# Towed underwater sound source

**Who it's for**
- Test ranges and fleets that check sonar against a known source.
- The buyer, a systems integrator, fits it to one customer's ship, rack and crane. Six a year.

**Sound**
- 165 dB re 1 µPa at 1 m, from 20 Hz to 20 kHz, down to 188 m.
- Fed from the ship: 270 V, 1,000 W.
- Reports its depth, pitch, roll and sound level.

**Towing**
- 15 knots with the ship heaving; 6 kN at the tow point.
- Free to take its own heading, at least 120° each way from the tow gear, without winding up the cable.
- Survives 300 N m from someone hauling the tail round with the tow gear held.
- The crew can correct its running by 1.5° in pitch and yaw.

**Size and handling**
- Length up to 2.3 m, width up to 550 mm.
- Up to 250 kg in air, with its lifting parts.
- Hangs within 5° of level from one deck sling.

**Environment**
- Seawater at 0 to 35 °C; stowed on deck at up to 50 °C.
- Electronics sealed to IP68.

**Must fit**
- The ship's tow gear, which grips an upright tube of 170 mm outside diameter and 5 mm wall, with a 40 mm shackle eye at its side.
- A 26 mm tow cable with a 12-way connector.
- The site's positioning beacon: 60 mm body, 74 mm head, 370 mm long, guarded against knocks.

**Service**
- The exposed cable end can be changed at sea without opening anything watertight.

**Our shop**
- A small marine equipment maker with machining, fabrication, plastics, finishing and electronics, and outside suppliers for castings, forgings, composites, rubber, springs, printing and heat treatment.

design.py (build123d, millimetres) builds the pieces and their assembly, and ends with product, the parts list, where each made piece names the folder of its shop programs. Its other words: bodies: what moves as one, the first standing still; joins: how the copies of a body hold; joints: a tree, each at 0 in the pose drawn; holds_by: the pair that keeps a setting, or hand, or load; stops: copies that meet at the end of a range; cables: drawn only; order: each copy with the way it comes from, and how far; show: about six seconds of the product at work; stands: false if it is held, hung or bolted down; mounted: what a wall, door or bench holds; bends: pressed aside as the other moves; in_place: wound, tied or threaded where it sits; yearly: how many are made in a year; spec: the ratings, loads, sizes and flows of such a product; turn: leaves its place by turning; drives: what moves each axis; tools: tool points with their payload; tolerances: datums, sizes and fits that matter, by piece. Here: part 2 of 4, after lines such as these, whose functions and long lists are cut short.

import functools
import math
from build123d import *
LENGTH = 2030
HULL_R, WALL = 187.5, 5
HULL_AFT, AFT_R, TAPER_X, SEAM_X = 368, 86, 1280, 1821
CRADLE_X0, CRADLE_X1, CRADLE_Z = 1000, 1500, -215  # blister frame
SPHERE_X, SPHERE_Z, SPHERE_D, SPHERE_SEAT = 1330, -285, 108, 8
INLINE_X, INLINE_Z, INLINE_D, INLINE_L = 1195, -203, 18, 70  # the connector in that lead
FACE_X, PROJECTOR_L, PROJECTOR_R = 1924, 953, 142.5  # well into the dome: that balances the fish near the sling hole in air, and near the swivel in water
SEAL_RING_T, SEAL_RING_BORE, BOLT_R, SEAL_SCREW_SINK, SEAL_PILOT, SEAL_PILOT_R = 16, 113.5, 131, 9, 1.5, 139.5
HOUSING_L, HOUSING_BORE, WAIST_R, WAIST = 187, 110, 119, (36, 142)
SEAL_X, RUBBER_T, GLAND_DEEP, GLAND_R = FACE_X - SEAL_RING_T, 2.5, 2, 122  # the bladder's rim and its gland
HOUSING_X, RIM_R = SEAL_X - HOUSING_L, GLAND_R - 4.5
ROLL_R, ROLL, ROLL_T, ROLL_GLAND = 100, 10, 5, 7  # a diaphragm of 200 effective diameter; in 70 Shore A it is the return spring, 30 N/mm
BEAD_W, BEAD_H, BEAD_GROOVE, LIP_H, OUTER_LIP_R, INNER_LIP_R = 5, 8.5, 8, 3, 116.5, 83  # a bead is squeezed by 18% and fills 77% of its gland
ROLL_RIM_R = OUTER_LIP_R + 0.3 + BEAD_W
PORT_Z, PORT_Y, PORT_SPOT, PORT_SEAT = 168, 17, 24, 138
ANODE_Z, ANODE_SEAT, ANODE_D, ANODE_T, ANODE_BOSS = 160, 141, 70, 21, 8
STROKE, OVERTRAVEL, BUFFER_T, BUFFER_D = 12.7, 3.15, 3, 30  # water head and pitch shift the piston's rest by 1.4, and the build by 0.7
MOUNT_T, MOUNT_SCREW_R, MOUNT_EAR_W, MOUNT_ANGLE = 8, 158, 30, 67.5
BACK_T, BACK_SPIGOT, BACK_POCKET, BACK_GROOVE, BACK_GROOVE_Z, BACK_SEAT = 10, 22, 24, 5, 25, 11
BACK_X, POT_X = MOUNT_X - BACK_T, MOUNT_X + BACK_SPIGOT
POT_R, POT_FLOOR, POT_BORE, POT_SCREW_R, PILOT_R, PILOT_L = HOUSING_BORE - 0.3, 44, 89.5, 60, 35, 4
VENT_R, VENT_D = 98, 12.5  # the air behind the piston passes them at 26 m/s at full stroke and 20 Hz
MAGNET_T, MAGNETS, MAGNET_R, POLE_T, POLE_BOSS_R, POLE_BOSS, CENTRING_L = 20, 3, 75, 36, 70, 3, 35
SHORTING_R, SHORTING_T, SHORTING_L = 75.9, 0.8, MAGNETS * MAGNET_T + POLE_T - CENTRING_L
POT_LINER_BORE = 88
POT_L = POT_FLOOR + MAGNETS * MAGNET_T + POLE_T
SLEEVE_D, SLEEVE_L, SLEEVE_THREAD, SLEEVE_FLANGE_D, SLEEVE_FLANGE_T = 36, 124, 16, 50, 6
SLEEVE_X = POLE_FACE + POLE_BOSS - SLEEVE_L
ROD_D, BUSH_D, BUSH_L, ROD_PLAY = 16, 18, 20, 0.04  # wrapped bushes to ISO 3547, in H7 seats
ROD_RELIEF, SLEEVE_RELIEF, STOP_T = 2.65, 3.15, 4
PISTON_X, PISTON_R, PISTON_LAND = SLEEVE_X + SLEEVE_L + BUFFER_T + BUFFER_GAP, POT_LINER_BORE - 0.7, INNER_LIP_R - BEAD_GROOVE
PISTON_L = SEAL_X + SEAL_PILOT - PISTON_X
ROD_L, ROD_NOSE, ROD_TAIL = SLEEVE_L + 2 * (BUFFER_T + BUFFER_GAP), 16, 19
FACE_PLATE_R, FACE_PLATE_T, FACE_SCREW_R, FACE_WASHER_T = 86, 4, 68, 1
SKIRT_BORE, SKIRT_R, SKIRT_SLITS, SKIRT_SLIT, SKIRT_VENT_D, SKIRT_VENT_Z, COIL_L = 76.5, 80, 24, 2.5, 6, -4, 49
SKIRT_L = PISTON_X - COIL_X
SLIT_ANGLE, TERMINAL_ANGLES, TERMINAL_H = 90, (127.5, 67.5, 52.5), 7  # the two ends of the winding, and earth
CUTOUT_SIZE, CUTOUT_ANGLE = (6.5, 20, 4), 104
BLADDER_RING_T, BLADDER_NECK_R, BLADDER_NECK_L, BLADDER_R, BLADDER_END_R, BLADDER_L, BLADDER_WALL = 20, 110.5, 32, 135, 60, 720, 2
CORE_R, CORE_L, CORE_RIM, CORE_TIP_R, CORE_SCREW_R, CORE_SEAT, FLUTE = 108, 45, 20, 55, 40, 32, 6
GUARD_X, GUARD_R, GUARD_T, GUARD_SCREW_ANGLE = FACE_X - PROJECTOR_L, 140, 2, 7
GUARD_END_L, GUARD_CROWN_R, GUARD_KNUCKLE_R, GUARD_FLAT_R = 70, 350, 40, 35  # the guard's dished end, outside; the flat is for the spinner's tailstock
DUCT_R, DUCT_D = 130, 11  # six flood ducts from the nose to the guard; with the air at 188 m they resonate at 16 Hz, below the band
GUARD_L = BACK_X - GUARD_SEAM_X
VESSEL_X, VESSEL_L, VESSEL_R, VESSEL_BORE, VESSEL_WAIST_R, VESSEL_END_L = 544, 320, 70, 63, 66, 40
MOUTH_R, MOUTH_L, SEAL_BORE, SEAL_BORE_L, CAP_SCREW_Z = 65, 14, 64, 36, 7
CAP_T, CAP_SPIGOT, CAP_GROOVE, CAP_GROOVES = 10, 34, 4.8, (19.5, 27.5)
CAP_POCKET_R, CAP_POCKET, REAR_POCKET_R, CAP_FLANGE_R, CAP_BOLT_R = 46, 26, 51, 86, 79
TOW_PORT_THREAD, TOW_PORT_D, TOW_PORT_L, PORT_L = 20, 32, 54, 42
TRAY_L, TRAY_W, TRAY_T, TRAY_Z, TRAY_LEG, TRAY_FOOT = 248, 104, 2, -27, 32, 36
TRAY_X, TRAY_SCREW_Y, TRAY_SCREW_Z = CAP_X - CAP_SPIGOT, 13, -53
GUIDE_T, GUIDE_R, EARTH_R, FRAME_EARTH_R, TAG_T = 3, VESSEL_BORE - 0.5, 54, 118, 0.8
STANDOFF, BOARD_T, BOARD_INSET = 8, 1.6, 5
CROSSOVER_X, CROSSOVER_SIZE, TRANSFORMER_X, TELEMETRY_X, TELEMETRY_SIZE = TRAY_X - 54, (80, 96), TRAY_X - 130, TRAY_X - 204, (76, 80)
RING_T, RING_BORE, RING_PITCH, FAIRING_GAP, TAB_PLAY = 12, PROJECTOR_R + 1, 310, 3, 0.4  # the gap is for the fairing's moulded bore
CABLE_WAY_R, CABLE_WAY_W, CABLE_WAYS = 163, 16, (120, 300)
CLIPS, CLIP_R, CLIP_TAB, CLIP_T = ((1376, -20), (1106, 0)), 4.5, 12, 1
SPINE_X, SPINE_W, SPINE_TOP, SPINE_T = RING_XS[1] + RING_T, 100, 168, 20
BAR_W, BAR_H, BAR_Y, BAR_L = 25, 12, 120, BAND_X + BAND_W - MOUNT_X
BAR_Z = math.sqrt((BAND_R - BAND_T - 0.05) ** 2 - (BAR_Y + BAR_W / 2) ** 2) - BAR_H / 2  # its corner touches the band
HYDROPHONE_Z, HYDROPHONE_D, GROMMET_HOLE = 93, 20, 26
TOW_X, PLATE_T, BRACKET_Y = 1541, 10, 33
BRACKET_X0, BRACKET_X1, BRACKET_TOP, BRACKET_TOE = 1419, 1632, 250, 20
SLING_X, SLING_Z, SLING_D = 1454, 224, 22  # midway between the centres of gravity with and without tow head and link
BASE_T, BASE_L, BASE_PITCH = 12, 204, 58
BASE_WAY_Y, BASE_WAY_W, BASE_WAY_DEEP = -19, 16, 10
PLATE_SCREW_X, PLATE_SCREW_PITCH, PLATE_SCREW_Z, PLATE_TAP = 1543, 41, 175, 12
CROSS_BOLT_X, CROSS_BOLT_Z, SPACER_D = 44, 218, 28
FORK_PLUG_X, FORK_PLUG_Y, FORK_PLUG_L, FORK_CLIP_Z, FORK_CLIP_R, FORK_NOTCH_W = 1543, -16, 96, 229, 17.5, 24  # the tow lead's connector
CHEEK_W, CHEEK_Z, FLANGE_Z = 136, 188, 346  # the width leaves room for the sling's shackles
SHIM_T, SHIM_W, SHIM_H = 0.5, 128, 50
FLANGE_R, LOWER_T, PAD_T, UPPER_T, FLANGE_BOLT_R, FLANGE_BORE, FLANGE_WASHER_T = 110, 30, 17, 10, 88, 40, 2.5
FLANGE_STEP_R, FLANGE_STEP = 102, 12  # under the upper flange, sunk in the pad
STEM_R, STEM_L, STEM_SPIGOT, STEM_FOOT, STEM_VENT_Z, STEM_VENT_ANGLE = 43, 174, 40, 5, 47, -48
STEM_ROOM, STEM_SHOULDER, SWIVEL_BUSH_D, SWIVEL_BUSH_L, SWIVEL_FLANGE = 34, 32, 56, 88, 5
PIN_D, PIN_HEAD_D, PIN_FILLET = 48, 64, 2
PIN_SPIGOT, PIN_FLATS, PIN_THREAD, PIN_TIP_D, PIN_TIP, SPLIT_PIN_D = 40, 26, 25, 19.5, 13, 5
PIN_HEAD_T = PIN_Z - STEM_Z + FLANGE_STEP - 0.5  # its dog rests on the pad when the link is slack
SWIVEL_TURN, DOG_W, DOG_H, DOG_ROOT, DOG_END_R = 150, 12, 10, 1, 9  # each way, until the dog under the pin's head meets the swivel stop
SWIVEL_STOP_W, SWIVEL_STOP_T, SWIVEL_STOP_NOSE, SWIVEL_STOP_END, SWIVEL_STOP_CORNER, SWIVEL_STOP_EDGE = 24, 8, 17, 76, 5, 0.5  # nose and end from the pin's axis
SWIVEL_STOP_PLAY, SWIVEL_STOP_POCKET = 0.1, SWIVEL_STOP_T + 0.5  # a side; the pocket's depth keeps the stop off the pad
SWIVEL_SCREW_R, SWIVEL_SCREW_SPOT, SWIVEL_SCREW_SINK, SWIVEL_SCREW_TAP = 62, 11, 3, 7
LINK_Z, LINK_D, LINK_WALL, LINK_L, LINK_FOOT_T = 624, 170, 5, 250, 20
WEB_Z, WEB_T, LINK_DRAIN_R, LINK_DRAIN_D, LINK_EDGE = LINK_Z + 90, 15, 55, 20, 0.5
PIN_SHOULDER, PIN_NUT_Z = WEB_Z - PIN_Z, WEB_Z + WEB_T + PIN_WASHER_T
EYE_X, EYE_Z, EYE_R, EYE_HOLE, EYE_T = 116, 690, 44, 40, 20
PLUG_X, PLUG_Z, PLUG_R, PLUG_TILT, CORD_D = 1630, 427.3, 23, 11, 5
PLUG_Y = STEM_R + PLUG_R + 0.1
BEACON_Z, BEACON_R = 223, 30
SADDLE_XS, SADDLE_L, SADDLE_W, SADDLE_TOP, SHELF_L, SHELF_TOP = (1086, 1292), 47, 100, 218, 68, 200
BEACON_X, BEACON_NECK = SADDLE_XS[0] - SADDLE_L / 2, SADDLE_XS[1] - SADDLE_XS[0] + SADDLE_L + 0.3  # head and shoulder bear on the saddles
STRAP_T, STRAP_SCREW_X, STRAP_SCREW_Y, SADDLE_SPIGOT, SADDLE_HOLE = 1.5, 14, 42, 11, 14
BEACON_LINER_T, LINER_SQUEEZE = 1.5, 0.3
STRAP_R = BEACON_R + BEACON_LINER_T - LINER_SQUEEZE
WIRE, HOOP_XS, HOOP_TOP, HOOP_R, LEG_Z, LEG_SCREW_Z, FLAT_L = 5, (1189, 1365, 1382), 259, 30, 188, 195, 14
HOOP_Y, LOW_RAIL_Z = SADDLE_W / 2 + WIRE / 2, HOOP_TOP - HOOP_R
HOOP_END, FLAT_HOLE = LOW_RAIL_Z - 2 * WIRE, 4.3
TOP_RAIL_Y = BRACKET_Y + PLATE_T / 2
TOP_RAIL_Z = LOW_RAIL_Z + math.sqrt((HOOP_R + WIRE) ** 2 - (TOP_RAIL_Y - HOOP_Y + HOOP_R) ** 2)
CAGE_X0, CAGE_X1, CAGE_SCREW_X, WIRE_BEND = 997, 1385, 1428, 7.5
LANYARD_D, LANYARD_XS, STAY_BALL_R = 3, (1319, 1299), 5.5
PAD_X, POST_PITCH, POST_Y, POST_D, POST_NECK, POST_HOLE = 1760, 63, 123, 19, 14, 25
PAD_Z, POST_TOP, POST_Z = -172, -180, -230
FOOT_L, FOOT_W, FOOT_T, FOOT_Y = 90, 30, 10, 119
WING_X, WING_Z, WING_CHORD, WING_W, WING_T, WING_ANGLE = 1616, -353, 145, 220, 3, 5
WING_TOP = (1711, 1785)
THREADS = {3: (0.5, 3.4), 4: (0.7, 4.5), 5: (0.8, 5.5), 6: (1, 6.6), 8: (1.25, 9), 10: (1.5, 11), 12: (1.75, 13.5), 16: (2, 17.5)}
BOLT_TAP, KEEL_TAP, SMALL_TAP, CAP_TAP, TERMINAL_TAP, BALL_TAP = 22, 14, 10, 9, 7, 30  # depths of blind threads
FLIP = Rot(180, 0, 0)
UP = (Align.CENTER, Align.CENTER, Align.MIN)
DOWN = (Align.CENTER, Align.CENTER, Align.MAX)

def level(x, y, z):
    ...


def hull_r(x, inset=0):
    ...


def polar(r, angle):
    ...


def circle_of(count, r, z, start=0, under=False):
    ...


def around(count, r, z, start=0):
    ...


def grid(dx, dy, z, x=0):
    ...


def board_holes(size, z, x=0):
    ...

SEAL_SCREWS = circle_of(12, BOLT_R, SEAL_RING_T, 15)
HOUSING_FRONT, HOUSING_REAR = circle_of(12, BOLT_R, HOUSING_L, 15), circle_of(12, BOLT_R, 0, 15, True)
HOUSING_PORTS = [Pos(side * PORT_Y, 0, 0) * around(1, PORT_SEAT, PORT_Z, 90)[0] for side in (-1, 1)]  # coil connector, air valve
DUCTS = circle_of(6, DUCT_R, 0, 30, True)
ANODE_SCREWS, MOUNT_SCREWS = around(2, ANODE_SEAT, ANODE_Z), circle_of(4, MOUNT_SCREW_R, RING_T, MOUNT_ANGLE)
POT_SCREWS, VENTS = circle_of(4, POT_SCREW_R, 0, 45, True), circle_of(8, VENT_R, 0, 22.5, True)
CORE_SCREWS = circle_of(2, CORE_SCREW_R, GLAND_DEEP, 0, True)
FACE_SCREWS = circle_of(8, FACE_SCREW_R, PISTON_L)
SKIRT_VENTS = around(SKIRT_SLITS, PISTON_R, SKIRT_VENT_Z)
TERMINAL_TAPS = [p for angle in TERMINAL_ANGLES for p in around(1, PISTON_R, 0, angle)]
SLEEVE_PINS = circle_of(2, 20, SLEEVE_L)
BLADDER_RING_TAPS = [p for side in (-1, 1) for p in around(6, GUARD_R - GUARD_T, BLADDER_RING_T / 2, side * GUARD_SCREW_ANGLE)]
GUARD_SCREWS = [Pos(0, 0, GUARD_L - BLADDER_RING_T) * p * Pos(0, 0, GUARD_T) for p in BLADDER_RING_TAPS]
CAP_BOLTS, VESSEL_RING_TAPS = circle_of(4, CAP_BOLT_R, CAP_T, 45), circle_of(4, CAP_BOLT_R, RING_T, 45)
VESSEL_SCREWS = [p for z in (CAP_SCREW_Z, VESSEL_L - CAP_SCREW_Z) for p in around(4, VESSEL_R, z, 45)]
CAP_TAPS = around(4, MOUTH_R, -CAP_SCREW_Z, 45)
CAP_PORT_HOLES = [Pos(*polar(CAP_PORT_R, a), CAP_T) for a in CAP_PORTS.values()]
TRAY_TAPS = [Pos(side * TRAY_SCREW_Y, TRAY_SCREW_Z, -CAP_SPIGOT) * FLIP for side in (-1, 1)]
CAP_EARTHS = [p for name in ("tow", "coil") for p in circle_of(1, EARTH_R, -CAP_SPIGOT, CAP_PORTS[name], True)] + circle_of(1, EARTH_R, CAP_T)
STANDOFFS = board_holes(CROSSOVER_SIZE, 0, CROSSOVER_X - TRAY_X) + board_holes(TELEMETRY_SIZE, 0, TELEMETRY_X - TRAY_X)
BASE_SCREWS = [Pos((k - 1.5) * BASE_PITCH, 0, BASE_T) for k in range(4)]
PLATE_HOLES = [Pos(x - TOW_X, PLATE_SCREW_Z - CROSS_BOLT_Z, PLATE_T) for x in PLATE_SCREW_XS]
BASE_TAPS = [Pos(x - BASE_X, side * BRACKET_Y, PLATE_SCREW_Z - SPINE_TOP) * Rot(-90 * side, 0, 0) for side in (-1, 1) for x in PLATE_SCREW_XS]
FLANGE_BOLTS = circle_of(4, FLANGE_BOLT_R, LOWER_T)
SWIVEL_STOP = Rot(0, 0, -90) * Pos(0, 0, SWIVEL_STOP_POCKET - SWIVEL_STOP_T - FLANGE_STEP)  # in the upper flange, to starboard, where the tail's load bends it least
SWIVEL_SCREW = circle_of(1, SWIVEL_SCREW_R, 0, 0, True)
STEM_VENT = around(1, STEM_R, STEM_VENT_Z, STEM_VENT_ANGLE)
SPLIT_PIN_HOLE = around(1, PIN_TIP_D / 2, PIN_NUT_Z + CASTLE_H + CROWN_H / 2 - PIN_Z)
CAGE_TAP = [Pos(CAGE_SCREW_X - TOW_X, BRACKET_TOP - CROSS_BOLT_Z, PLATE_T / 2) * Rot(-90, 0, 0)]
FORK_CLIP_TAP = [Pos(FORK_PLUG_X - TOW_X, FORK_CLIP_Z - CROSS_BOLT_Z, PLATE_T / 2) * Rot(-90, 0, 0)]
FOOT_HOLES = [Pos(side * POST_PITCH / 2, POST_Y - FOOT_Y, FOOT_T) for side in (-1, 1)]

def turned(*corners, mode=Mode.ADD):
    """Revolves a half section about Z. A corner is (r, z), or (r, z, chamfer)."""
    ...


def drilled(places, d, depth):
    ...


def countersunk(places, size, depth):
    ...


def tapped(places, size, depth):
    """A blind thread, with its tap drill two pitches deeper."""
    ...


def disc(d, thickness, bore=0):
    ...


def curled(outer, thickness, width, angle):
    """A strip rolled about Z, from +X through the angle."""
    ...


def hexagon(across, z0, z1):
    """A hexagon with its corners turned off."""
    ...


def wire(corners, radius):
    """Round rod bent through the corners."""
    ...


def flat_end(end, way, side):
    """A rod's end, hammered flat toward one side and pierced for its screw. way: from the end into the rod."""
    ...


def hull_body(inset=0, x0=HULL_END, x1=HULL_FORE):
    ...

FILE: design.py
def make_projector_housing():
    (w0, w1), top, gland = WAIST, HOUSING_L, OUTER_LIP_R + BEAD_GROOVE
    with BuildPart() as housing:
        turned((HOUSING_BORE + 1, 0), (PROJECTOR_R, 0, 1), (PROJECTOR_R, w0), (WAIST_R, w0), (WAIST_R, w1), (PROJECTOR_R, w1),
               (PROJECTOR_R, top + SEAL_PILOT, 0.5), (SEAL_PILOT_R, top + SEAL_PILOT, 0.3), (SEAL_PILOT_R, top),
               (gland, top), (gland, top - ROLL_GLAND), (HOUSING_BORE, top - ROLL_GLAND, 1), (HOUSING_BORE, 2.5))
        tapped(HOUSING_FRONT + HOUSING_REAR, 8, BOLT_TAP)
        drilled(DUCTS, DUCT_D, w0)
        with Locations(*HOUSING_PORTS, *ANODE_SCREWS):
            Cylinder(PORT_SPOT / 2, 6, align=UP, mode=Mode.SUBTRACT)
        drilled(HOUSING_PORTS, 12, 35)
        tapped(ANODE_SCREWS, 8, KEEL_TAP)
    return housing.part


def make_projector_mount():
    """It is held between housing and bulkhead; its four ears are the projector's stop and fixing in the frame."""
    with BuildPart() as mount:
        with BuildSketch():
            Circle(PROJECTOR_R)
            for angle in (MOUNT_ANGLE, MOUNT_ANGLE + 90):
                SlotCenterToCenter(2 * MOUNT_SCREW_R, MOUNT_EAR_W, rotation=angle)
            Circle(HOUSING_BORE + 0.3, mode=Mode.SUBTRACT)
        extrude(amount=MOUNT_T)
        drilled(HOUSING_REAR, 9, MOUNT_T)
        drilled(DUCTS, DUCT_D, MOUNT_T)
        drilled(MOUNT_SCREWS, 11, RING_T)
    return mount.part


def make_seal_ring():
    """It pilots in the housing's rim. Its lip squeezes the roll seal by a fifth and shuts the outer bead in."""
    pilot, step = SEAL_PILOT_R - 0.05, SEAL_PILOT + 0.2
    with BuildPart() as ring:
        turned((SEAL_RING_BORE, -LIP_H, 1), (OUTER_LIP_R, -LIP_H, 0.5), (OUTER_LIP_R, 0), (pilot, 0, 0.3), (pilot, step), (PROJECTOR_R, step, 0.5),
               (PROJECTOR_R, SEAL_RING_T, 1), (SEAL_RING_BORE, SEAL_RING_T, 5))
        with Locations(*SEAL_SCREWS):
            CounterBoreHole(4.5, 7, SEAL_SCREW_SINK, SEAL_RING_T)
    return ring.part


def make_roll_seal():
    """Each rim ends in a bead, which a lip centres and which spreads away from it into the gland."""
    r0, r1 = INNER_LIP_R - 0.3 - BEAD_W, ROLL_RIM_R
    with BuildPart() as seal:
        with BuildSketch(Plane.XZ) as section:
            with Locations((r0 + BEAD_W / 2, BEAD_H / 2), (r1 - BEAD_W / 2, BEAD_H / 2)):
                Rectangle(BEAD_W, BEAD_H)
            fillet(section.vertices().group_by(Axis.Y)[-1], 0.45 * BEAD_W)
            with Locations(((r0 + r1) / 2, ROLL_T / 2)):
                Rectangle(r1 - r0, ROLL_T)
            with Locations((ROLL_R, 0)):
                Circle(ROLL + ROLL_T / 2)
                Circle(ROLL - ROLL_T / 2, mode=Mode.SUBTRACT)
                Rectangle(4 * ROLL, 2 * ROLL, align=(Align.CENTER, Align.MAX), mode=Mode.SUBTRACT)
        revolve(axis=Axis.Z)
    return seal.part


def make_piston():
    """z = 0 is the floor inside its skirt. The skirt carries the winding and leads its heat to the wet face plate, at 0.17 K/W in all.
    Slits part it into fingers, from its rim to the vents beyond the field, so that it is no shorted turn; one takes the winding's leads."""
    shoulder, land, wall = COIL_L - SKIRT_L, PISTON_L - SEAL_PILOT - ROLL_GLAND, PISTON_R - SKIRT_BORE
    with BuildPart() as piston:
        turned((5, 0), (SKIRT_BORE, 0), (SKIRT_BORE, -SKIRT_L, 0.5), (SKIRT_R, -SKIRT_L, 0.3), (SKIRT_R, shoulder), (PISTON_R, shoulder, 0.3),
               (PISTON_R, land, 1), (PISTON_LAND, land), (PISTON_LAND, PISTON_L, 0.5), (5, PISTON_L))
        drilled(SKIRT_VENTS, SKIRT_VENT_D, wall + 1)
        with Locations(*SKIRT_VENTS):
            Box(SKIRT_L, SKIRT_SLIT, wall + 1, align=(Align.MIN, Align.CENTER, Align.MAX), mode=Mode.SUBTRACT)
        tapped(TERMINAL_TAPS, 3, TERMINAL_TAP)
        drilled(FACE_SCREWS, 5, PISTON_L)
    return piston.part


def make_face_plate():
    """It pilots on the piston and covers it whole, and its screws are sealed, so no aluminium is wetted. Its lip shuts the roll seal's inner bead in."""
    pilot, lip = PISTON_LAND + 0.05, -SEAL_PILOT - LIP_H
    with BuildPart() as plate:
        turned((0, 0), (pilot, 0), (pilot, -SEAL_PILOT, 0.3), (INNER_LIP_R, -SEAL_PILOT), (INNER_LIP_R, lip, 0.5), (FACE_PLATE_R, lip, 1), (FACE_PLATE_R, FACE_PLATE_T, 1), (0, FACE_PLATE_T))
        drilled(FACE_SCREWS, 5.5, PISTON_L)
    return plate.part


def make_centring_ring():
    """It centres the magnets in the pot, and fills air space that the bladder would have to feed."""
    bore, r = MAGNET_R + 0.15, POT_BORE - 0.1
    with BuildPart() as ring:
        turned((bore, 0, 0.5), (r, 0, 1), (r, CENTRING_L, 0.5), (bore, CENTRING_L, 0.3))
    return ring.part


def make_shorting_sleeve():
    """Copper over pole and magnets, inside the winding."""
    with BuildPart() as sleeve:
        disc(2 * SHORTING_R, SHORTING_L, 2 * (SHORTING_R - SHORTING_T))
    return sleeve.part


def make_pot_liner():
    """Copper in the pot's bore, outside the winding. Between it and the shorting sleeve the coil keeps only 7 mH."""
    r = POT_BORE - 0.05
    with BuildPart() as liner:
        turned((POT_LINER_BORE, 0), (r, 0, 0.5), (r, SHORTING_L), (POT_LINER_BORE, SHORTING_L, 0.5))
    return liner.part


def make_guide_rod():
    r, tail, nose = (ROD_D - ROD_PLAY) / 2, -ROD_TAIL, ROD_L + ROD_NOSE
    with BuildPart() as rod:
        turned((0, tail), (5, tail, 1), (5, -ROD_RELIEF), (3.9, -ROD_RELIEF), (3.9, 0), (r, 0, 0.3), (r, ROD_L, 0.3), (3.9, ROD_L),
               (3.9, ROD_L + ROD_RELIEF), (5, ROD_L + ROD_RELIEF), (5, nose, 1), (0, nose))
    return rod.part


def make_guide_sleeve():
    r, seat, neck, top = SLEEVE_D / 2 - 0.02, BUSH_D / 2, SLEEVE_L - SLEEVE_FLANGE_T, SLEEVE_L
    with BuildPart() as sleeve:
        turned((seat, 0, 0.5), (15, 0, 1), (15, SLEEVE_THREAD + 1 - SLEEVE_RELIEF), (13.9, SLEEVE_THREAD + 1 - SLEEVE_RELIEF), (13.9, SLEEVE_THREAD + 1), (r, SLEEVE_THREAD + 1, 0.5), (r, neck),
               (SLEEVE_FLANGE_D / 2, neck, 0.5), (SLEEVE_FLANGE_D / 2, top, 0.5), (seat, top, 0.5), (seat, top - BUSH_L), (8.5, top - BUSH_L), (8.5, BUSH_L), (seat, BUSH_L))
        drilled(SLEEVE_PINS, 4, 4)
    return sleeve.part


def make_buffer():
    with BuildPart() as buffer:
        disc(BUFFER_D, BUFFER_T, ROD_D + 1)
    return buffer.part


def make_stop_plate():
    with BuildPart() as plate:
        disc(BUFFER_D, STOP_T, 10.5)
    return plate.part


def make_magnet_pot():
    """The bulkhead's pilot centres it; it stands clear of the housing's bore."""
    thread = SLEEVE_X - POT_X
    with BuildPart() as pot:
        turned((PILOT_R, 0, 0.5), (POT_R, 0, 1), (POT_R, POT_L, 1), (POT_BORE, POT_L, 0.5), (POT_BORE, POT_FLOOR), (SLEEVE_D / 2, POT_FLOOR, 0.5),
               (SLEEVE_D / 2, thread + SLEEVE_THREAD), (15, thread + SLEEVE_THREAD), (15, thread), (23, thread), (23, PILOT_L + 0.5), (PILOT_R, PILOT_L + 0.5))
        tapped(POT_SCREWS, 10, BOLT_TAP)
        drilled(VENTS, VENT_D, POT_L)
    return pot.part


def make_pole_plate():
    top, room = POLE_T + POLE_BOSS, SLEEVE_FLANGE_D / 2 + 0.5
    seat = top - SLEEVE_FLANGE_T
    with BuildPart() as pole:
        turned((SLEEVE_D / 2, 0, 0.5), (MAGNET_R, 0, 0.5), (MAGNET_R, POLE_T, 1), (POLE_BOSS_R, POLE_T), (POLE_BOSS_R, top, 1), (room, top, 0.5), (room, seat), (SLEEVE_D / 2, seat, 0.8))
    return pole.part


def make_motor_bulkhead():
    r, top, pilot = HOUSING_BORE - 0.05, BACK_T + BACK_SPIGOT, PILOT_R - 0.03
    z0, z1, floor = BACK_GROOVE_Z - BACK_GROOVE / 2, BACK_GROOVE_Z + BACK_GROOVE / 2, HOUSING_BORE - 3.2
    with BuildPart() as wall:
        turned((0, GLAND_DEEP), (GLAND_R, GLAND_DEEP), (GLAND_R, 0), (PROJECTOR_R, 0, 2.5), (PROJECTOR_R, BACK_T, 0.5), (r, BACK_T), (r, z0), (floor, z0), (floor, z1), (r, z1), (r, top, 1),
               (pilot, top), (pilot, top + PILOT_L, 0.5), (22, top + PILOT_L, 0.5), (22, top - BACK_POCKET), (0, top - BACK_POCKET))
        drilled(HOUSING_REAR, 9, top)
        drilled(DUCTS, DUCT_D, top)
        drilled(VENTS, VENT_D, top)
        drilled([FLIP], 8, top)
        tapped(CORE_SCREWS, 5, SMALL_TAP)
        with Locations(*[Pos(0, 0, GLAND_DEEP) * p for p in POT_SCREWS]):
            CounterBoreHole(5.5, 9, BACK_SEAT, top)
    return wall.part


def bladder_body(inset=0):
    """z = 0 is its mouth; it hangs toward -Z."""
    neck, r, end = BLADDER_NECK_R - inset, BLADDER_R - inset, inset - BLADDER_L
    flare = -BLADDER_NECK_L - inset * math.tan(math.pi / 8)
    with BuildPart() as body:
        with BuildSketch(Plane.XZ) as half:
            Polygon((0, 0), (0, end), (r, end), (r, flare - r + neck), (neck, flare), (neck, 0), align=None)
            fillet(half.vertices().group_by(Axis.Y)[0].sort_by(Axis.X)[-1], BLADDER_END_R - inset)
        revolve(axis=Axis.Z)
    return body.part


def make_bladder():
    """Full, as at the surface: 37 litres. At 188 m and 20 K colder they still fill the motor's 1.2, with 0.6 left for its folds.
    It is filled until the relief valve in the filling hose lifts, and then let down to the open air by that valve's knob; then the air valve is capped."""
    with BuildPart() as bladder:
        add(bladder_body())
        Cylinder(RIM_R, RUBBER_T, align=DOWN)
        add(bladder_body(BLADDER_WALL), mode=Mode.SUBTRACT)
    return bladder.part


def make_bladder_core():
    """It fills the bladder's neck. The empty bladder lies on it, and its flutes keep the vents open."""
    with BuildPart() as flutes:
        with PolarLocations(VENT_R / 2, len(VENTS), 180 / len(VENTS)):
            Box(VENT_R, FLUTE, CORE_L, align=DOWN)
        turned((0, 0), (0, FLUTE - CORE_L), (CORE_TIP_R, FLUTE - CORE_L), (CORE_R, FLUTE - CORE_RIM), (CORE_R, 0), mode=Mode.SUBTRACT)
    with BuildPart() as core:
        turned((4, 0), (4, -CORE_L), (CORE_TIP_R, -CORE_L), (CORE_R, -CORE_RIM), (CORE_R, 0, 1))
        add(flutes.part, mode=Mode.SUBTRACT)
        drilled([Pos(0, 0, -CORE_L) * p for p in VENTS], VENT_D, CORE_L)
        with Locations(*[Pos(0, 0, -CORE_L - GLAND_DEEP) * p for p in CORE_SCREWS]):
            CounterBoreHole(2.75, 5, CORE_L - CORE_SEAT, CORE_L)
    return core.part


def make_bladder_ring():
    bore, r = BLADDER_NECK_R + 0.2, GUARD_R - GUARD_T - 0.2
    with BuildPart() as ring:
        turned((bore, 0, 3), (r, 0, 1), (r, BLADDER_RING_T, 0.5), (bore, BLADDER_RING_T, 1))
        drilled(HOUSING_REAR, 9, BLADDER_RING_T)
        drilled(DUCTS, DUCT_D, BLADDER_RING_T)
        tapped(BLADDER_RING_TAPS, 5, SMALL_TAP)
    return ring.part

def make_bladder_guard():
    """A stiff can, bedded on its ring in sealant. The ducts let the sea in at the piston's own pressure, but keep the bladder from radiating against it."""
    with BuildPart() as guard:
        disc(2 * GUARD_R, GUARD_L, 2 * (GUARD_R - GUARD_T))
        drilled(GUARD_SCREWS, 5.5, 2 * GUARD_T)
    return guard.part


def guard_end_body(inset=0):
    """z = 0 is the outside of its flat; it opens toward +Z."""
    with BuildPart() as body:
        with BuildSketch(Plane.XZ) as half:
            with Locations((0, math.sqrt(GUARD_CROWN_R ** 2 - GUARD_FLAT_R ** 2))):
                Circle(GUARD_CROWN_R - inset)
            with Locations((0, inset)):
                Rectangle(GUARD_R - inset, GUARD_END_L - inset, align=Align.MIN, mode=Mode.INTERSECT)
            fillet(half.vertices().group_by(Axis.X)[-1].sort_by(Axis.Y)[0], GUARD_KNUCKLE_R - inset)
        revolve(axis=Axis.Z)
    return body.part


def make_guard_end():
    """Dished, because the sound pressure behind the piston fills the can. It is butt-welded to the guard clear of its knuckle, right through and with the root purged."""
    with BuildPart() as end:
        add(guard_end_body())
        add(guard_end_body(GUARD_T), mode=Mode.SUBTRACT)
    return end.part


# Pressure vessel
def make_vessel_tube():
    mouth = [(VESSEL_BORE, SEAL_BORE_L), (SEAL_BORE, SEAL_BORE_L), (SEAL_BORE, MOUTH_L + 2.5), (MOUTH_R, MOUTH_L), (MOUTH_R, 0, 0.5), (VESSEL_R, 0, 0.5),
             (VESSEL_R, VESSEL_END_L), (VESSEL_WAIST_R, VESSEL_END_L)]
    with BuildPart() as tube:
        turned(*mouth, *[(r, VESSEL_L - z, *edge) for r, z, *edge in reversed(mouth)])
        countersunk(VESSEL_SCREWS, 5, 8)
    return tube.part


def vessel_cap(flange, pocket, deep):
    """z = 0 is the shoulder that bears on the tube. The grooves take O-rings of 3.5 cord at 20% squeeze."""
    r, floor = SEAL_BORE - 0.04, SEAL_BORE - 2.8
    grooves = [p for z in reversed(CAP_GROOVES) for p in ((r, -z - CAP_GROOVE / 2), (floor, -z - CAP_GROOVE / 2), (floor, -z + CAP_GROOVE / 2), (r, -z + CAP_GROOVE / 2))]
    turned((0, deep - CAP_SPIGOT), (pocket, deep - CAP_SPIGOT), (pocket, -CAP_SPIGOT, 0.5), (r, -CAP_SPIGOT, 1), *grooves,
           (r, 1 - MOUTH_L), (MOUTH_R - 0.1, 1 - MOUTH_L, 0.5), (MOUTH_R - 0.1, 0), (flange, 0), (flange, CAP_T, 1.5), (0, CAP_T))
    tapped(CAP_TAPS, 5, CAP_TAP)


def make_front_cap():
    with BuildPart() as cap:
        vessel_cap(CAP_FLANGE_R, CAP_POCKET_R, CAP_POCKET)
        drilled(CAP_BOLTS, 6.6, CAP_T)
        drilled(CAP_PORT_HOLES[:1], TOW_PORT_THREAD, CAP_T + CAP_SPIGOT)
        drilled(CAP_PORT_HOLES[1:], 12, CAP_T + CAP_SPIGOT)
        tapped(TRAY_TAPS, 4, SMALL_TAP)
        tapped(CAP_EARTHS, 5, CAP_TAP)
    return cap.part


def make_rear_cap():
    with BuildPart() as cap:
        vessel_cap(VESSEL_R, REAR_POCKET_R, CAP_SPIGOT)
    return cap.part


def tray_outline():
    """The tray's leg, seen along the tray: across, and down from the tray's underside."""
    return [(-TRAY_W / 2, -TRAY_T), (-TRAY_FOOT / 2 - 2, -TRAY_LEG), (TRAY_FOOT / 2 + 2, -TRAY_LEG), (TRAY_W / 2, -TRAY_T)]


def make_board_tray():
    """Its origin is on the cap's face, level with the tray's underside."""
    with BuildPart() as tray:
        with BuildSketch(Plane.XZ):
            with Locations((-2 * TRAY_T, -TRAY_T)):
                Circle(2 * TRAY_T)
                Circle(TRAY_T, mode=Mode.SUBTRACT)
                Rectangle(20, 20, align=Align.MIN, mode=Mode.INTERSECT)
            with Locations((-TRAY_L, 0)):
                Rectangle(TRAY_L - 2 * TRAY_T, TRAY_T, align=Align.MIN)
        extrude(amount=TRAY_W / 2, both=True)
        with BuildSketch(Plane.YZ):
            Polygon(*tray_outline(), align=None)
            with Locations(*[(side * TRAY_SCREW_Y, TRAY_SCREW_Z - TRAY_Z) for side in (-1, 1)]):
                Circle(2.25, mode=Mode.SUBTRACT)
        extrude(amount=TRAY_T, dir=(-1, 0, 0))
        drilled(STANDOFFS, 4.2, TRAY_T)
        drilled([Pos(TRANSFORMER_X - TRAY_X, 0, 0)], 5.5, TRAY_T)
    return tray.part


def make_tray_guide():
    """It carries the tray's free end in the vessel's bore."""
    with BuildPart() as guide:
        with BuildSketch():
            Circle(GUIDE_R)
            with Locations((0, TRAY_Z)):
                Rectangle(TRAY_W + 0.6, TRAY_T + 0.5, align=(Align.CENTER, Align.MIN), mode=Mode.SUBTRACT)
            with Locations((0, 15)):
                Circle(28, mode=Mode.SUBTRACT)
        extrude(amount=GUIDE_T)
    return guide.part


def bare_board(size):
    with BuildPart() as board:
        Box(*size, BOARD_T, align=UP)
        drilled(board_holes(size, 0), 3.2, BOARD_T)
    return board.part


def make_crossover_board():
    return bare_board(CROSSOVER_SIZE)


def make_telemetry_board():
    return bare_board(TELEMETRY_SIZE)


# Tow bracket and head
def make_bracket_plate():
    """Its origin is midway between the cross bolts."""
    with BuildPart() as plate:
        with BuildSketch() as outline:
            with Locations((-TOW_X, -CROSS_BOLT_Z)):
                Polygon((BRACKET_X0, SPINE_TOP), (BRACKET_X1, SPINE_TOP), (BRACKET_X1, HULL_R), (BRACKET_X1 - BRACKET_TOE, BRACKET_TOP), (BRACKET_X0, BRACKET_TOP), align=None)
            with Locations((FORK_PLUG_X - TOW_X, FORK_CLIP_Z - CROSS_BOLT_Z)):
                Rectangle(FORK_NOTCH_W, BRACKET_TOP, align=(Align.CENTER, Align.MIN), mode=Mode.SUBTRACT)
            fillet(outline.vertices(), 2)
            with Locations((SLING_X - TOW_X, SLING_Z - CROSS_BOLT_Z)):
                Circle(SLING_D / 2, mode=Mode.SUBTRACT)
            with GridLocations(2 * CROSS_BOLT_X, 0, 2, 1):
                Circle(8.5, mode=Mode.SUBTRACT)
        extrude(amount=PLATE_T)
        drilled(PLATE_HOLES, 5.5, PLATE_T)
        tapped(CAGE_TAP + FORK_CLIP_TAP, 4, SMALL_TAP)
    return plate.part


def make_bracket_base():
    """The plates are screwed to its edges, and then welded. The tow lead goes down into the hull through the notch in its aft end."""
    with BuildPart() as base:
        with BuildSketch():
            Rectangle(BASE_L, 2 * BRACKET_Y)
            with Locations((-BASE_L / 2, BASE_WAY_Y)):
                SlotOverall(2 * BASE_WAY_DEEP, BASE_WAY_W, mode=Mode.SUBTRACT)
        extrude(amount=BASE_T)
        drilled(BASE_SCREWS, 13.5, BASE_T)
        tapped(BASE_TAPS, 5, PLATE_TAP)
    return base.part


def make_bolt_spacer():
    """Faced last, to the width that the bracket has after welding."""
    with BuildPart() as spacer:
        turned((8.5, 0), (SPACER_D / 2, 0, 0.5), (SPACER_D / 2, 2 * BRACKET_Y, 0.5), (8.5, 2 * BRACKET_Y))
    return spacer.part


def make_tow_cheek():
    with BuildPart() as cheek:
        with BuildSketch():
            with Locations((0, (CHEEK_Z + FLANGE_Z) / 2 - CROSS_BOLT_Z)):
                RectangleRounded(CHEEK_W, FLANGE_Z - CHEEK_Z, 1.5)
            with GridLocations(2 * CROSS_BOLT_X, 0, 2, 1):
                Circle(8.5, mode=Mode.SUBTRACT)
        extrude(amount=PLATE_T)
    return cheek.part


def make_cheek_shim():
    """It fills the play that the welded fork needs to go over the welded bracket."""
    with BuildPart() as shim:
        with BuildSketch():
            RectangleRounded(SHIM_W, SHIM_H, 3)
            with GridLocations(2 * CROSS_BOLT_X, 0, 2, 1):
                Circle(8.5, mode=Mode.SUBTRACT)
        extrude(amount=SHIM_T)
    return shim.part


def make_lower_flange():
    with BuildPart() as flange:
        turned((FLANGE_BORE / 2, 0, 1), (FLANGE_R, 0, 1), (FLANGE_R, LOWER_T, 1), (FLANGE_BORE / 2, LOWER_T, 1))
        drilled(FLANGE_BOLTS, 12, LOWER_T)
    return flange.part


def make_flange_pad():
    """A cup: the upper flange's step bears on its floor."""
    pilot, bore, floor, top = FLANGE_BORE / 2 - 0.15, FLANGE_STEP_R + 0.2, PAD_T - FLANGE_STEP, PAD_T - 0.2
    with BuildPart() as pad:
        turned((6, -4), (pilot, -4, 1), (pilot, 0), (FLANGE_R - 1, 0, 0.5), (FLANGE_R - 1, top, 0.5), (bore, top, 0.5), (bore, floor), (6, floor))
        drilled(FLANGE_BOLTS, 13.5, 2 * LOWER_T)
    return pad.part


def make_upper_flange():
    """Only its rim is thin. The stem stands in its recess, and is welded outside and in the bore. The swivel stop lies in a pocket underneath."""
    seat = STEM_SPIGOT + 0.1
    with BuildPart() as flange:
        turned((STEM_ROOM, -FLANGE_STEP, 1), (FLANGE_STEP_R, -FLANGE_STEP, 1), (FLANGE_STEP_R, 0), (FLANGE_R, 0, 0.5), (FLANGE_R, UPPER_T, 0.5),
               (seat, UPPER_T, 0.5), (seat, 0), (STEM_ROOM, 0, 1))
        drilled(FLANGE_BOLTS, 13.5, 2 * LOWER_T)
        with BuildSketch(Plane(SWIVEL_STOP).offset(SWIVEL_STOP_T)):
            RectangleRounded(SWIVEL_STOP_END + SWIVEL_STOP_PLAY, SWIVEL_STOP_W + 2 * SWIVEL_STOP_PLAY, SWIVEL_STOP_CORNER, align=(Align.MIN, Align.CENTER))
        extrude(amount=-SWIVEL_STOP_POCKET, mode=Mode.SUBTRACT)
        tapped([SWIVEL_STOP * Pos(0, 0, SWIVEL_STOP_T) * p for p in SWIVEL_SCREW], 5, SWIVEL_SCREW_TAP)
    return flange.part


def make_tow_stem():
    seat, foot, bush_top = SWIVEL_BUSH_D / 2, STEM_R + STEM_FOOT, STEM_SHOULDER + SWIVEL_BUSH_L + 2
    with BuildPart() as stem:
        turned((STEM_ROOM, 0, 1), (STEM_SPIGOT, 0, 1), (STEM_SPIGOT, UPPER_T), (foot, UPPER_T), (foot, UPPER_T + 1), (STEM_R, UPPER_T + 1 + STEM_FOOT), (STEM_R, STEM_L, 1.5),
               (PIN_D / 2 + 0.5, STEM_L, 0.5), (PIN_D / 2 + 0.5, bush_top), (seat, bush_top), (seat, STEM_SHOULDER, 1), (STEM_ROOM, STEM_SHOULDER))
        drilled(STEM_VENT, 8, STEM_R - seat + 3)
    return stem.part


def make_swivel_bush():
    r = SWIVEL_BUSH_D / 2 + 0.04
    with BuildPart() as bush:
        turned((PIN_D / 2, 0, PIN_FILLET), (STEM_ROOM - 1, 0, 0.5), (STEM_ROOM - 1, SWIVEL_FLANGE, 0.5), (r, SWIVEL_FLANGE), (r, SWIVEL_FLANGE + SWIVEL_BUSH_L, 1), (PIN_D / 2, SWIVEL_FLANGE + SWIVEL_BUSH_L))
    return bush.part


def pin_blank():
    r, neck = PIN_D / 2 - 0.12, PIN_SHOULDER + WEB_T - 1
    tip = neck + PIN_THREAD
    with BuildPart() as blank:
        turned((0, -PIN_HEAD_T), (PIN_HEAD_D / 2, -PIN_HEAD_T, 1), (PIN_HEAD_D / 2, 0, 0.5), (r, 0), (r, PIN_SHOULDER, 1), (PIN_SPIGOT / 2, PIN_SHOULDER), (PIN_SPIGOT / 2, neck, 1),
               (12, neck), (12, tip, 1.8), (PIN_TIP_D / 2, tip), (PIN_TIP_D / 2, tip + PIN_TIP, 1), (0, tip + PIN_TIP))
        fillet(blank.edges().filter_by_position(Axis.Z, -0.1, 0.1).sort_by(SortBy.RADIUS)[0], PIN_FILLET)
    return blank.part


def make_swivel_pin():
    """Two flats key it in the link's web, so neither the swivel's friction nor its stop turns the nut. Its head ends in a dog, which points to port."""
    with BuildPart() as pin:
        add(pin_blank())
        with Locations(*[(side * (PIN_FLATS + PIN_D) / 2, 0, PIN_SHOULDER) for side in (-1, 1)]):
            Box(PIN_D, PIN_D, WEB_T, align=UP, mode=Mode.SUBTRACT)
        drilled(SPLIT_PIN_HOLE, SPLIT_PIN_D, PIN_TIP_D)
        with BuildSketch(Plane.XZ):  # the dog's flanks
            with Locations(*[(side * (DOG_W + PIN_HEAD_D) / 2, -PIN_HEAD_T) for side in (-1, 1)]):
                RectangleRounded(PIN_HEAD_D, 2 * DOG_H, DOG_ROOT)
        extrude(amount=PIN_HEAD_D, both=True, mode=Mode.SUBTRACT)
        with BuildSketch(Plane.YZ):  # its inner end, which passes inside the stop's nose
            with Locations((-PIN_HEAD_D, -PIN_HEAD_T)):
                RectangleRounded(2 * PIN_HEAD_D, 2 * DOG_H, DOG_END_R)
        extrude(amount=PIN_HEAD_D, both=True, mode=Mode.SUBTRACT)
    return pin.part


def make_swivel_stop():
    """The dog lands flat on either flank of its nose. The pocket's walls take the force; the screw only keeps it in. Its origin is on the pin's axis."""
    flank, half = math.radians(180 - SWIVEL_TURN), SWIVEL_STOP_W / 2
    apex = DOG_W / 2 / math.sin(flank)
    side = [(SWIVEL_STOP_NOSE, (SWIVEL_STOP_NOSE - apex) * math.tan(flank)), (apex + half / math.tan(flank), half), (SWIVEL_STOP_END, half)]
    with BuildPart() as stop:
        with BuildSketch() as outline:
            Polygon(*[(x, -y) for x, y in side], *reversed(side), align=None)
            fillet(outline.vertices().group_by(Axis.X)[-1], SWIVEL_STOP_CORNER)
        extrude(amount=SWIVEL_STOP_T)
        chamfer(stop.edges().group_by(Axis.Z)[-1], SWIVEL_STOP_EDGE)
        with Locations(*SWIVEL_SCREW):
            CounterBoreHole(THREADS[5][1] / 2, SWIVEL_SCREW_SPOT / 2, SWIVEL_SCREW_SINK)
    return stop.part


def make_link_foot():
    with BuildPart() as foot:
        disc(LINK_D, LINK_FOOT_T, PIN_D + 0.2)
        drilled(circle_of(2, LINK_DRAIN_R, 0), LINK_DRAIN_D, LINK_FOOT_T)
    return foot.part


def make_link_web():
    """The pin hangs from it, and bears sideways on it and on the foot."""
    with BuildPart() as web:
        disc(LINK_D - 2 * LINK_WALL - 0.4, WEB_T)
        with BuildSketch():
            Circle((PIN_SPIGOT + TAB_PLAY) / 2)
            Rectangle(PIN_FLATS + TAB_PLAY, PIN_D, mode=Mode.INTERSECT)
        extrude(amount=WEB_T, mode=Mode.SUBTRACT)
        drilled(circle_of(2, LINK_DRAIN_R, 0), LINK_DRAIN_D, WEB_T)
    return web.part


def make_link_tube():
    with BuildPart() as tube:
        disc(LINK_D, LINK_L, LINK_D - 2 * LINK_WALL)
        chamfer(tube.edges().group_by(Axis.Z)[-1], LINK_EDGE)  # the open end
    return tube.part


def make_link_eye():
    with BuildPart() as eye:
        with BuildSketch():
            Circle(EYE_R)
            Rectangle(EYE_X, 2 * EYE_R, align=(Align.MAX, Align.CENTER))
            with Locations((LINK_D / 2 - EYE_X, 0)):
                Rectangle(2 * EYE_X, 4 * EYE_R, align=(Align.MAX, Align.CENTER), mode=Mode.SUBTRACT)
            Circle(EYE_HOLE / 2, mode=Mode.SUBTRACT)
        extrude(amount=EYE_T / 2, both=True)
    return eye.part


# Beacon mounts and cage
def saddle(x, shelf):
    """Its origin is on the hull's axis. Four spigots reach through the fairing to the saddle plate."""
    screws = grid(STRAP_SCREW_X, STRAP_SCREW_Y, SPINE_TOP)
    with BuildPart() as block:
        with Locations((0, 0, SPINE_TOP)):
            Box(SADDLE_L, SADDLE_W, SADDLE_TOP - SPINE_TOP, align=UP)
        if shelf:
            with Locations(((SADDLE_L + shelf) / 2, 0, SPINE_TOP)):
                Box(shelf, SADDLE_W, SHELF_TOP - SPINE_TOP, align=UP)
        add(Pos(-x, 0, 0) * hull_body(-0.3), mode=Mode.SUBTRACT)
        with Locations((0, 0, BEACON_Z)):
            Cylinder(BEACON_R, SADDLE_L, rotation=(0, 90, 0), mode=Mode.SUBTRACT)
        with Locations((SADDLE_L / 2, 0, BEACON_Z)):
            Cylinder(BEACON_R + 2.5, SADDLE_W, rotation=(0, 90, 0), align=UP, mode=Mode.SUBTRACT)
        with Locations(*screws):
            Cylinder(SADDLE_SPIGOT / 2, 25, align=UP)
        drilled(screws, 5.5, SADDLE_TOP - SPINE_TOP)
        drilled([Pos(0, side * SADDLE_W / 2, LEG_SCREW_Z) * Rot(90, 0, 0) for side in (-1, 1)], 3.3, 16)
    return block.part


def make_rear_saddle():
    return saddle(SADDLE_XS[0], 0)


def make_front_saddle():
    return saddle(SADDLE_XS[1], SHELF_L)


def make_beacon_strap():
    """Its origin is on the beacon's axis."""
    r, t, seat = STRAP_R, STRAP_T, SADDLE_TOP - BEACON_Z
    with BuildPart() as strap:
        with BuildSketch(Plane.YZ) as section:
            Circle(r + t)
            Rectangle(4 * r, 2 * r, align=(Align.CENTER, Align.MIN), mode=Mode.INTERSECT)
            Rectangle(2 * (r + t), -seat, align=(Align.CENTER, Align.MAX))
            with Locations((0, seat)):
                Rectangle(SADDLE_W, t, align=(Align.CENTER, Align.MIN))
            Circle(r, mode=Mode.SUBTRACT)
            Rectangle(2 * r, r, align=(Align.CENTER, Align.MAX), mode=Mode.SUBTRACT)
            fillet([v for v in section.vertices() if abs(abs(v.X) - r - t) + abs(v.Y - seat - t) < 0.01], t)
            fillet([v for v in section.vertices() if abs(abs(v.X) - r) + abs(v.Y - seat) < 0.01], 2 * t)
        extrude(amount=SADDLE_L / 2, both=True)
        drilled(grid(STRAP_SCREW_X, STRAP_SCREW_Y, seat), 5.5, 2 * t)
    return strap.part


def make_beacon_liner():
    return curled(STRAP_R, BEACON_LINER_T, SADDLE_L, 180)


def hoop_corners(foot):
    return [(0, -HOOP_Y, foot), (0, -HOOP_Y, HOOP_TOP), (0, HOOP_Y, HOOP_TOP), (0, HOOP_Y, foot)]


def make_cage_hoop():
    with BuildPart() as hoop:
        wire(hoop_corners(HOOP_END), HOOP_R)
    return hoop.part


def make_cage_leg_hoop():
    with BuildPart() as hoop:
        wire(hoop_corners(LEG_Z + FLAT_L + 1.2 * WIRE), HOOP_R)
        for side in (-1, 1):
            flat_end((0, side * HOOP_Y, LEG_Z), (0, 0, 1), (0, -side, 0))
    return hoop.part


def low_rail_corners():
    y = HOOP_Y + WIRE
    return [(CAGE_X1, -y, 0), (CAGE_X0, -y, 0), (CAGE_X0, y, 0), (CAGE_X1, y, 0)]


def make_cage_low_rail():
    with BuildPart() as rail:
        wire(low_rail_corners(), 2 * WIRE_BEND)
    return rail.part


def top_rail_corners(end):
    low = BRACKET_TOP + WIRE / 2
    side = [(end, low), (CAGE_X1 + 20, low), (CAGE_X1, TOP_RAIL_Z), (CAGE_X0 + 8, TOP_RAIL_Z), (CAGE_X0, LOW_RAIL_Z + WIRE)]
    return [(x, -TOP_RAIL_Y, z) for x, z in side] + [(x, TOP_RAIL_Y, z) for x, z in reversed(side)]


def make_cage_top_rail():
    end = CAGE_SCREW_X + FLAT_L / 2
    with BuildPart() as rail:
        wire(top_rail_corners(end - FLAT_L - 1.2 * WIRE), WIRE_BEND)
        for side in (-1, 1):
            flat_end((end, side * TOP_RAIL_Y, BRACKET_TOP + WIRE / 2), (-1, 0, 0), (0, 0, -1))
    return rail.part


STAY_Z, STAY_L, STAY_SOLE = round(hull_r(CAGE_X0)), 55, 3


def make_cage_stay():
    with BuildPart() as stay:
        Cylinder(WIRE / 2, STAY_L, align=UP)
    return stay.part


# Depressor
def make_depressor_pad():
    """The port one; its origin is on the hull's axis."""
    with BuildPart() as pad:
        for z, length, width, y in ((PAD_Z, 84, 22, 0), (PAD_Z + 16, 86, 26, 0), (PAD_Z + 32, 94, 34, 1), (PAD_Z + 54, 112, 48, 2)):
            with BuildSketch(Plane.XY.offset(z)):
                with Locations((0, POST_Y + y)):
                    RectangleRounded(length, width, 10)
        loft()
        add(Pos(-PAD_X, 0, 0) * hull_body(-0.3, HULL_AFT, LENGTH), mode=Mode.SUBTRACT)
        posts = [Pos(side * POST_PITCH / 2, POST_Y, POST_TOP) for side in (-1, 1)]
        with Locations(*posts):
            Cone(POST_D / 2, POST_D / 2 + 1, PAD_Z - POST_TOP + 1, align=UP)
        drilled(posts, POST_NECK + 0.5, 70)
    return pad.part


def make_depressor_post():
    step, top = POST_TOP - POST_Z, -BAR_Z - BAR_H / 2 - POST_Z
    with BuildPart() as post:
        turned((4.25, 0), (POST_D / 2, 0, 0.5), (POST_D / 2, step), (POST_NECK / 2, step), (POST_NECK / 2, top, 0.5), (4.25, top))
    return post.part


def make_depressor_foot():
    with BuildPart() as foot:
        with BuildSketch():
            RectangleRounded(FOOT_L, FOOT_W, 4)
        extrude(amount=FOOT_T)
        drilled(FOOT_HOLES, 9, FOOT_T)
    return foot.part


WING = Pos(WING_X, 0, WING_Z) * Rot(0, WING_ANGLE, 0)


def wing_cheek():
    """A cheek's corners, along the wing and up from its underside."""
    top = [(WING.inverse() * Pos(x, 0, POST_Z - FOOT_T)).position for x in reversed(WING_TOP)]
    return [(0, 2 * WING_T), (WING_CHORD, 2 * WING_T), *[(p.X, p.Z) for p in top]]


def make_depressor():
    with BuildPart() as wing:
        with BuildSketch(Plane.YZ):
            with Locations((0, 20)):
                RectangleRounded(WING_W, 40, 2 * WING_T)
                RectangleRounded(WING_W - 2 * WING_T, 40 - 2 * WING_T, WING_T, mode=Mode.SUBTRACT)
            Rectangle(2 * WING_W, 4 * WING_T, mode=Mode.INTERSECT)
        extrude(amount=WING_CHORD)
        with BuildSketch(Plane.XZ.offset(WING_W / 2 - WING_T), Plane.XZ.offset(-WING_W / 2)):
            Polygon(*wing_cheek(), align=None)
        extrude(amount=WING_T)
    return wing.part


# Bought units
def revolved(*corners):
    with BuildPart() as unit:
        turned(*corners)
    return unit.part


def make_magnet():
    return revolved((SLEEVE_D / 2 + 0.5, 0), (MAGNET_R, 0, 0.5), (MAGNET_R, MAGNET_T, 0.5), (SLEEVE_D / 2 + 0.5, MAGNET_T))


def make_guide_bush():
    """As it is before it is pressed in. It runs dry in the centre pole, which the shorting sleeve heats."""
    r = BUSH_D / 2 + 0.025
    bore = r - 0.99
    return revolved((bore, 0, 0.2), (r, 0, 0.5), (r, BUSH_L, 0.5), (bore, BUSH_L, 0.2))


def make_voice_coil():
    return revolved((SKIRT_R, 0), (PISTON_R, 0), (PISTON_R, COIL_L), (SKIRT_R, COIL_L))


def make_thermal_cutout():
    with BuildPart() as switch:
        Box(*CUTOUT_SIZE, align=DOWN)
    return switch.part


def make_terminal():
    return revolved((0, -6), (1.5, -6, 0.3), (1.5, 0), (3, 0), (3, 4), (1, 4), (1, TERMINAL_H), (0, TERMINAL_H))


def make_air_valve():
    with BuildPart() as valve:
        hexagon(19, 0, 8)
        turned((0, -29), (6, -29, 0.8), (6, 4), (3.8, 4), (3.8, 13), (5.5, 13), (5.5, 26, 1), (0, 26))
        drilled([Pos(0, 0, -29) * FLIP], 3, 35)
    return valve.part


def in_line_connector(d, length, taper):
    return revolved((0, 0), (5, 0), (d / 2, taper), (d / 2, length - taper), (5, length), (0, length))


def make_sphere_connector():
    return in_line_connector(INLINE_D, INLINE_L, 14)


def make_fork_connector():
    """The exposed part of the tow lead is changed here, without opening the fish."""
    return in_line_connector(TOW_PORT_D, FORK_PLUG_L, 22)


def make_sphere_projector():
    """z = 0 is the shoulder of its rubber stalk."""
    with BuildPart() as sphere:
        turned((0, -25), (15, -25), (15, 0), (8, 0), (8, 24, 1), (0, 24))
        with Locations((0, 0, SPHERE_Z - CRADLE_Z)):
            Sphere(SPHERE_D / 2)
    return sphere.part


def make_hydrophone():
    return revolved((0, -60), (HYDROPHONE_D / 2, -60, 5), (HYDROPHONE_D / 2, 16, 2), (0, 16))


def make_grommet():
    r, top = GROMMET_HOLE / 2, RING_T
    return revolved((HYDROPHONE_D / 2 - 0.3, -3), (r + 1, -3), (r + 1, 0), (r, 0), (r, top), (r + 3, top), (r + 3, top + 3), (HYDROPHONE_D / 2 - 0.3, top + 3))


def make_way_grommet():
    r = CABLE_WAY_W / 2
    return revolved((3.5, -2), (r + 1.8, -2), (r + 1.8, 0), (r, 0), (r, RING_T), (r + 1.8, RING_T), (r + 1.8, RING_T + 2), (3.5, RING_T + 2))


def make_stay_foot():
    with BuildPart() as foot:
        with Locations((0, 0, STAY_BALL_R - 0.5)):
            Sphere(STAY_BALL_R)
        split(bisect_by=Plane.XY)
        with Locations((0, 0, STAY_SOLE)):
            Cylinder(WIRE / 2 - 0.25, 2 * STAY_BALL_R, align=UP, mode=Mode.SUBTRACT)
    return foot.part


def p_clip(r, bore, tab):
    with BuildPart() as clip:
        with BuildSketch(Plane.YZ):
            Rectangle(tab + 5, CLIP_T, align=Align.MIN)
            with Locations((0, r)):
                Circle(r)
                Circle(bore / 2, mode=Mode.SUBTRACT)
        extrude(amount=5, both=True)
        drilled([Pos(0, tab, 0)], 4.3, 2 * CLIP_T)
    return clip.part


def make_cable_clip():
    return p_clip(CLIP_R, 6.2, CLIP_TAB)


def make_fork_clip():
    return p_clip(FORK_CLIP_R, TOW_PORT_D - 0.4, TOP_RAIL_Y + FORK_PLUG_Y)


def make_earth_tag():
    with BuildPart() as tag:
        with Locations((-4, 0, 0)):
            Box(5, 4, TAG_T, align=(Align.MAX, Align.CENTER, Align.MIN))
        with Locations((-8, 0, 0)):
            Box(6, 4, 4, align=(Align.MAX, Align.CENTER, Align.MIN))
        disc(10, TAG_T, 5.3)
    return tag.part


def make_anode():
    """It stands on its cast-in boss."""
    boss, r = PORT_SPOT / 2 - 0.5, ANODE_D / 2
    return revolved((4.5, 0), (boss, 0), (boss, 3), (r, 3), (r - 3, ANODE_T, 2), (8, ANODE_T), (8, ANODE_BOSS), (4.5, ANODE_BOSS))


def make_transformer():
    return revolved((2.75, 0), (30, 0, 2), (30, 30, 4), (2.75, 30))

def make_bulkhead_connector():
    with BuildPart() as connector:
        hexagon(19, 0, 9)
        turned((0, -20), (6, -20, 0.8), (6, 5), (8, 5), (8, 34), (5, PORT_L), (0, PORT_L))
    return connector.part


def make_tow_port():
    stud, r = TOW_PORT_THREAD / 2, TOW_PORT_D / 2
    with BuildPart() as connector:
        hexagon(TOW_PORT_D, 0, 9)
        turned((0, -20), (stud, -20, 0.8), (stud, 9), (r - 1, 9), (r - 1, 12), (r, 12), (r, TOW_PORT_L - 12), (5, TOW_PORT_L), (0, TOW_PORT_L))
    return connector.part


def make_depth_sensor():
    with BuildPart() as sensor:
        hexagon(19, 0, 9)
        turned((0, -24), (6, -24, 0.8), (6, 5), (8, 5), (8, 14, 1), (2, 14), (2, 10), (0, 10))
    return sensor.part


def make_coil_connector():
    with BuildPart() as connector:
        turned((0, -29), (6, -29, 0.8), (6, 0), (11, 0), (11, 8), (9, 8), (9, 30, 2), (0, 30))
        with Locations((0, 0, 21)):
            Cylinder(6, 26, rotation=(0, 90, 0), align=UP)
    return connector.part


def make_beacon_body():
    return revolved((0, 0), (BEACON_R, 0), (BEACON_R, BEACON_NECK), (BEACON_R + 2, BEACON_NECK), (BEACON_R + 2, 272, 2), (19, 272), (19, 284), (22, 284), (22, 306, 2), (12, 306), (12, 322, 2), (0, 322))


def make_beacon_head():
    return revolved((0, -34), (37, -34, 1.5), (37, 0, 1), (0, 0))


def make_beacon_transducer():
    return revolved((0, -46), (33, -46, 4), (33, -34), (0, -34))


def make_cable_plug():
    r = PLUG_R
    with BuildPart() as plug:
        turned((0, -148), (17, -148, 1), (17, -124), (r, -122), (r, -12), (r - 2, -12), (r - 2, -8), (r, -8), (r, 14), (r + 3, 18), (r + 3, 52), (0, 52))
        drilled(around(1, r + 3, 40, 200), 5, 3)
    return plug.part


def make_coupling_ring():
    return revolved((0, 52), (30, 52), (40, 68), (40, 88, 2), (0, 88))


def make_lead_socket():
    return revolved((0, 88), (29, 88), (29, 118), (31, 118), (31, 124), (28, 124), (28, 128), (31, 128), (31, 138), (28, 138), (28, 142), (34, 142, 1), (34, 152, 2), (0, 152))


def make_lead_gland():
    with BuildPart() as gland:
        turned((0, 152), (16, 152), (16, 214), (10, 224), (9, 238, 1), (0, 238))
        with Locations(*around(2, 14, 164, 90)):
            Box(16, 32, 3, align=UP, mode=Mode.SUBTRACT)
    return gland.part


PLUG = level(PLUG_X, PLUG_Y, PLUG_Z) * Rot(0, 90 + PLUG_TILT, 0)


def make_lashing():
    """A square lashing: twice across the stem and twice round the plug, knotted on top. Its origin is on the stem's axis."""
    r, q = STEM_R + CORD_D / 2 - 0.3, PLUG_R + CORD_D / 2 - 0.3
    stem = lambda z, angles: [Vector(*polar(r, a), z) for a in angles]
    plug = lambda turns: [(level(TOW_X, 0, 0).inverse() * PLUG * Pos(*polar(q + more, a), s)).position for a, s, more in turns]
    points = plug([(180, -22, 1)]) + [Vector(52, 30, 464)] + stem(465, range(360, 170, -30)) + [Vector(-47, 35, 473)]
    points += plug([(a, -136, -3) for a in (180, 135, 90, 45, 0)]) + [Vector(-48, 30, 426)] + stem(415, range(180, 310, 30)) + [Vector(58, -12, 413), Vector(78, 15, 411), Vector(104, 31, 408)]
    points += plug([(a, 30 - a / 4, 3 - a / 60) for a in (-30, 0, 45, 90, 135, 165)])
    with BuildPart() as cord:
        with BuildLine() as path:
            Spline(*points)
        with BuildSketch(Plane(path.line @ 0, z_dir=path.line % 0)):
            Circle(CORD_D / 2)
        sweep()
        with Locations(plug([(180, -17, 5)])[0]):
            Sphere(8)
    return cord.part
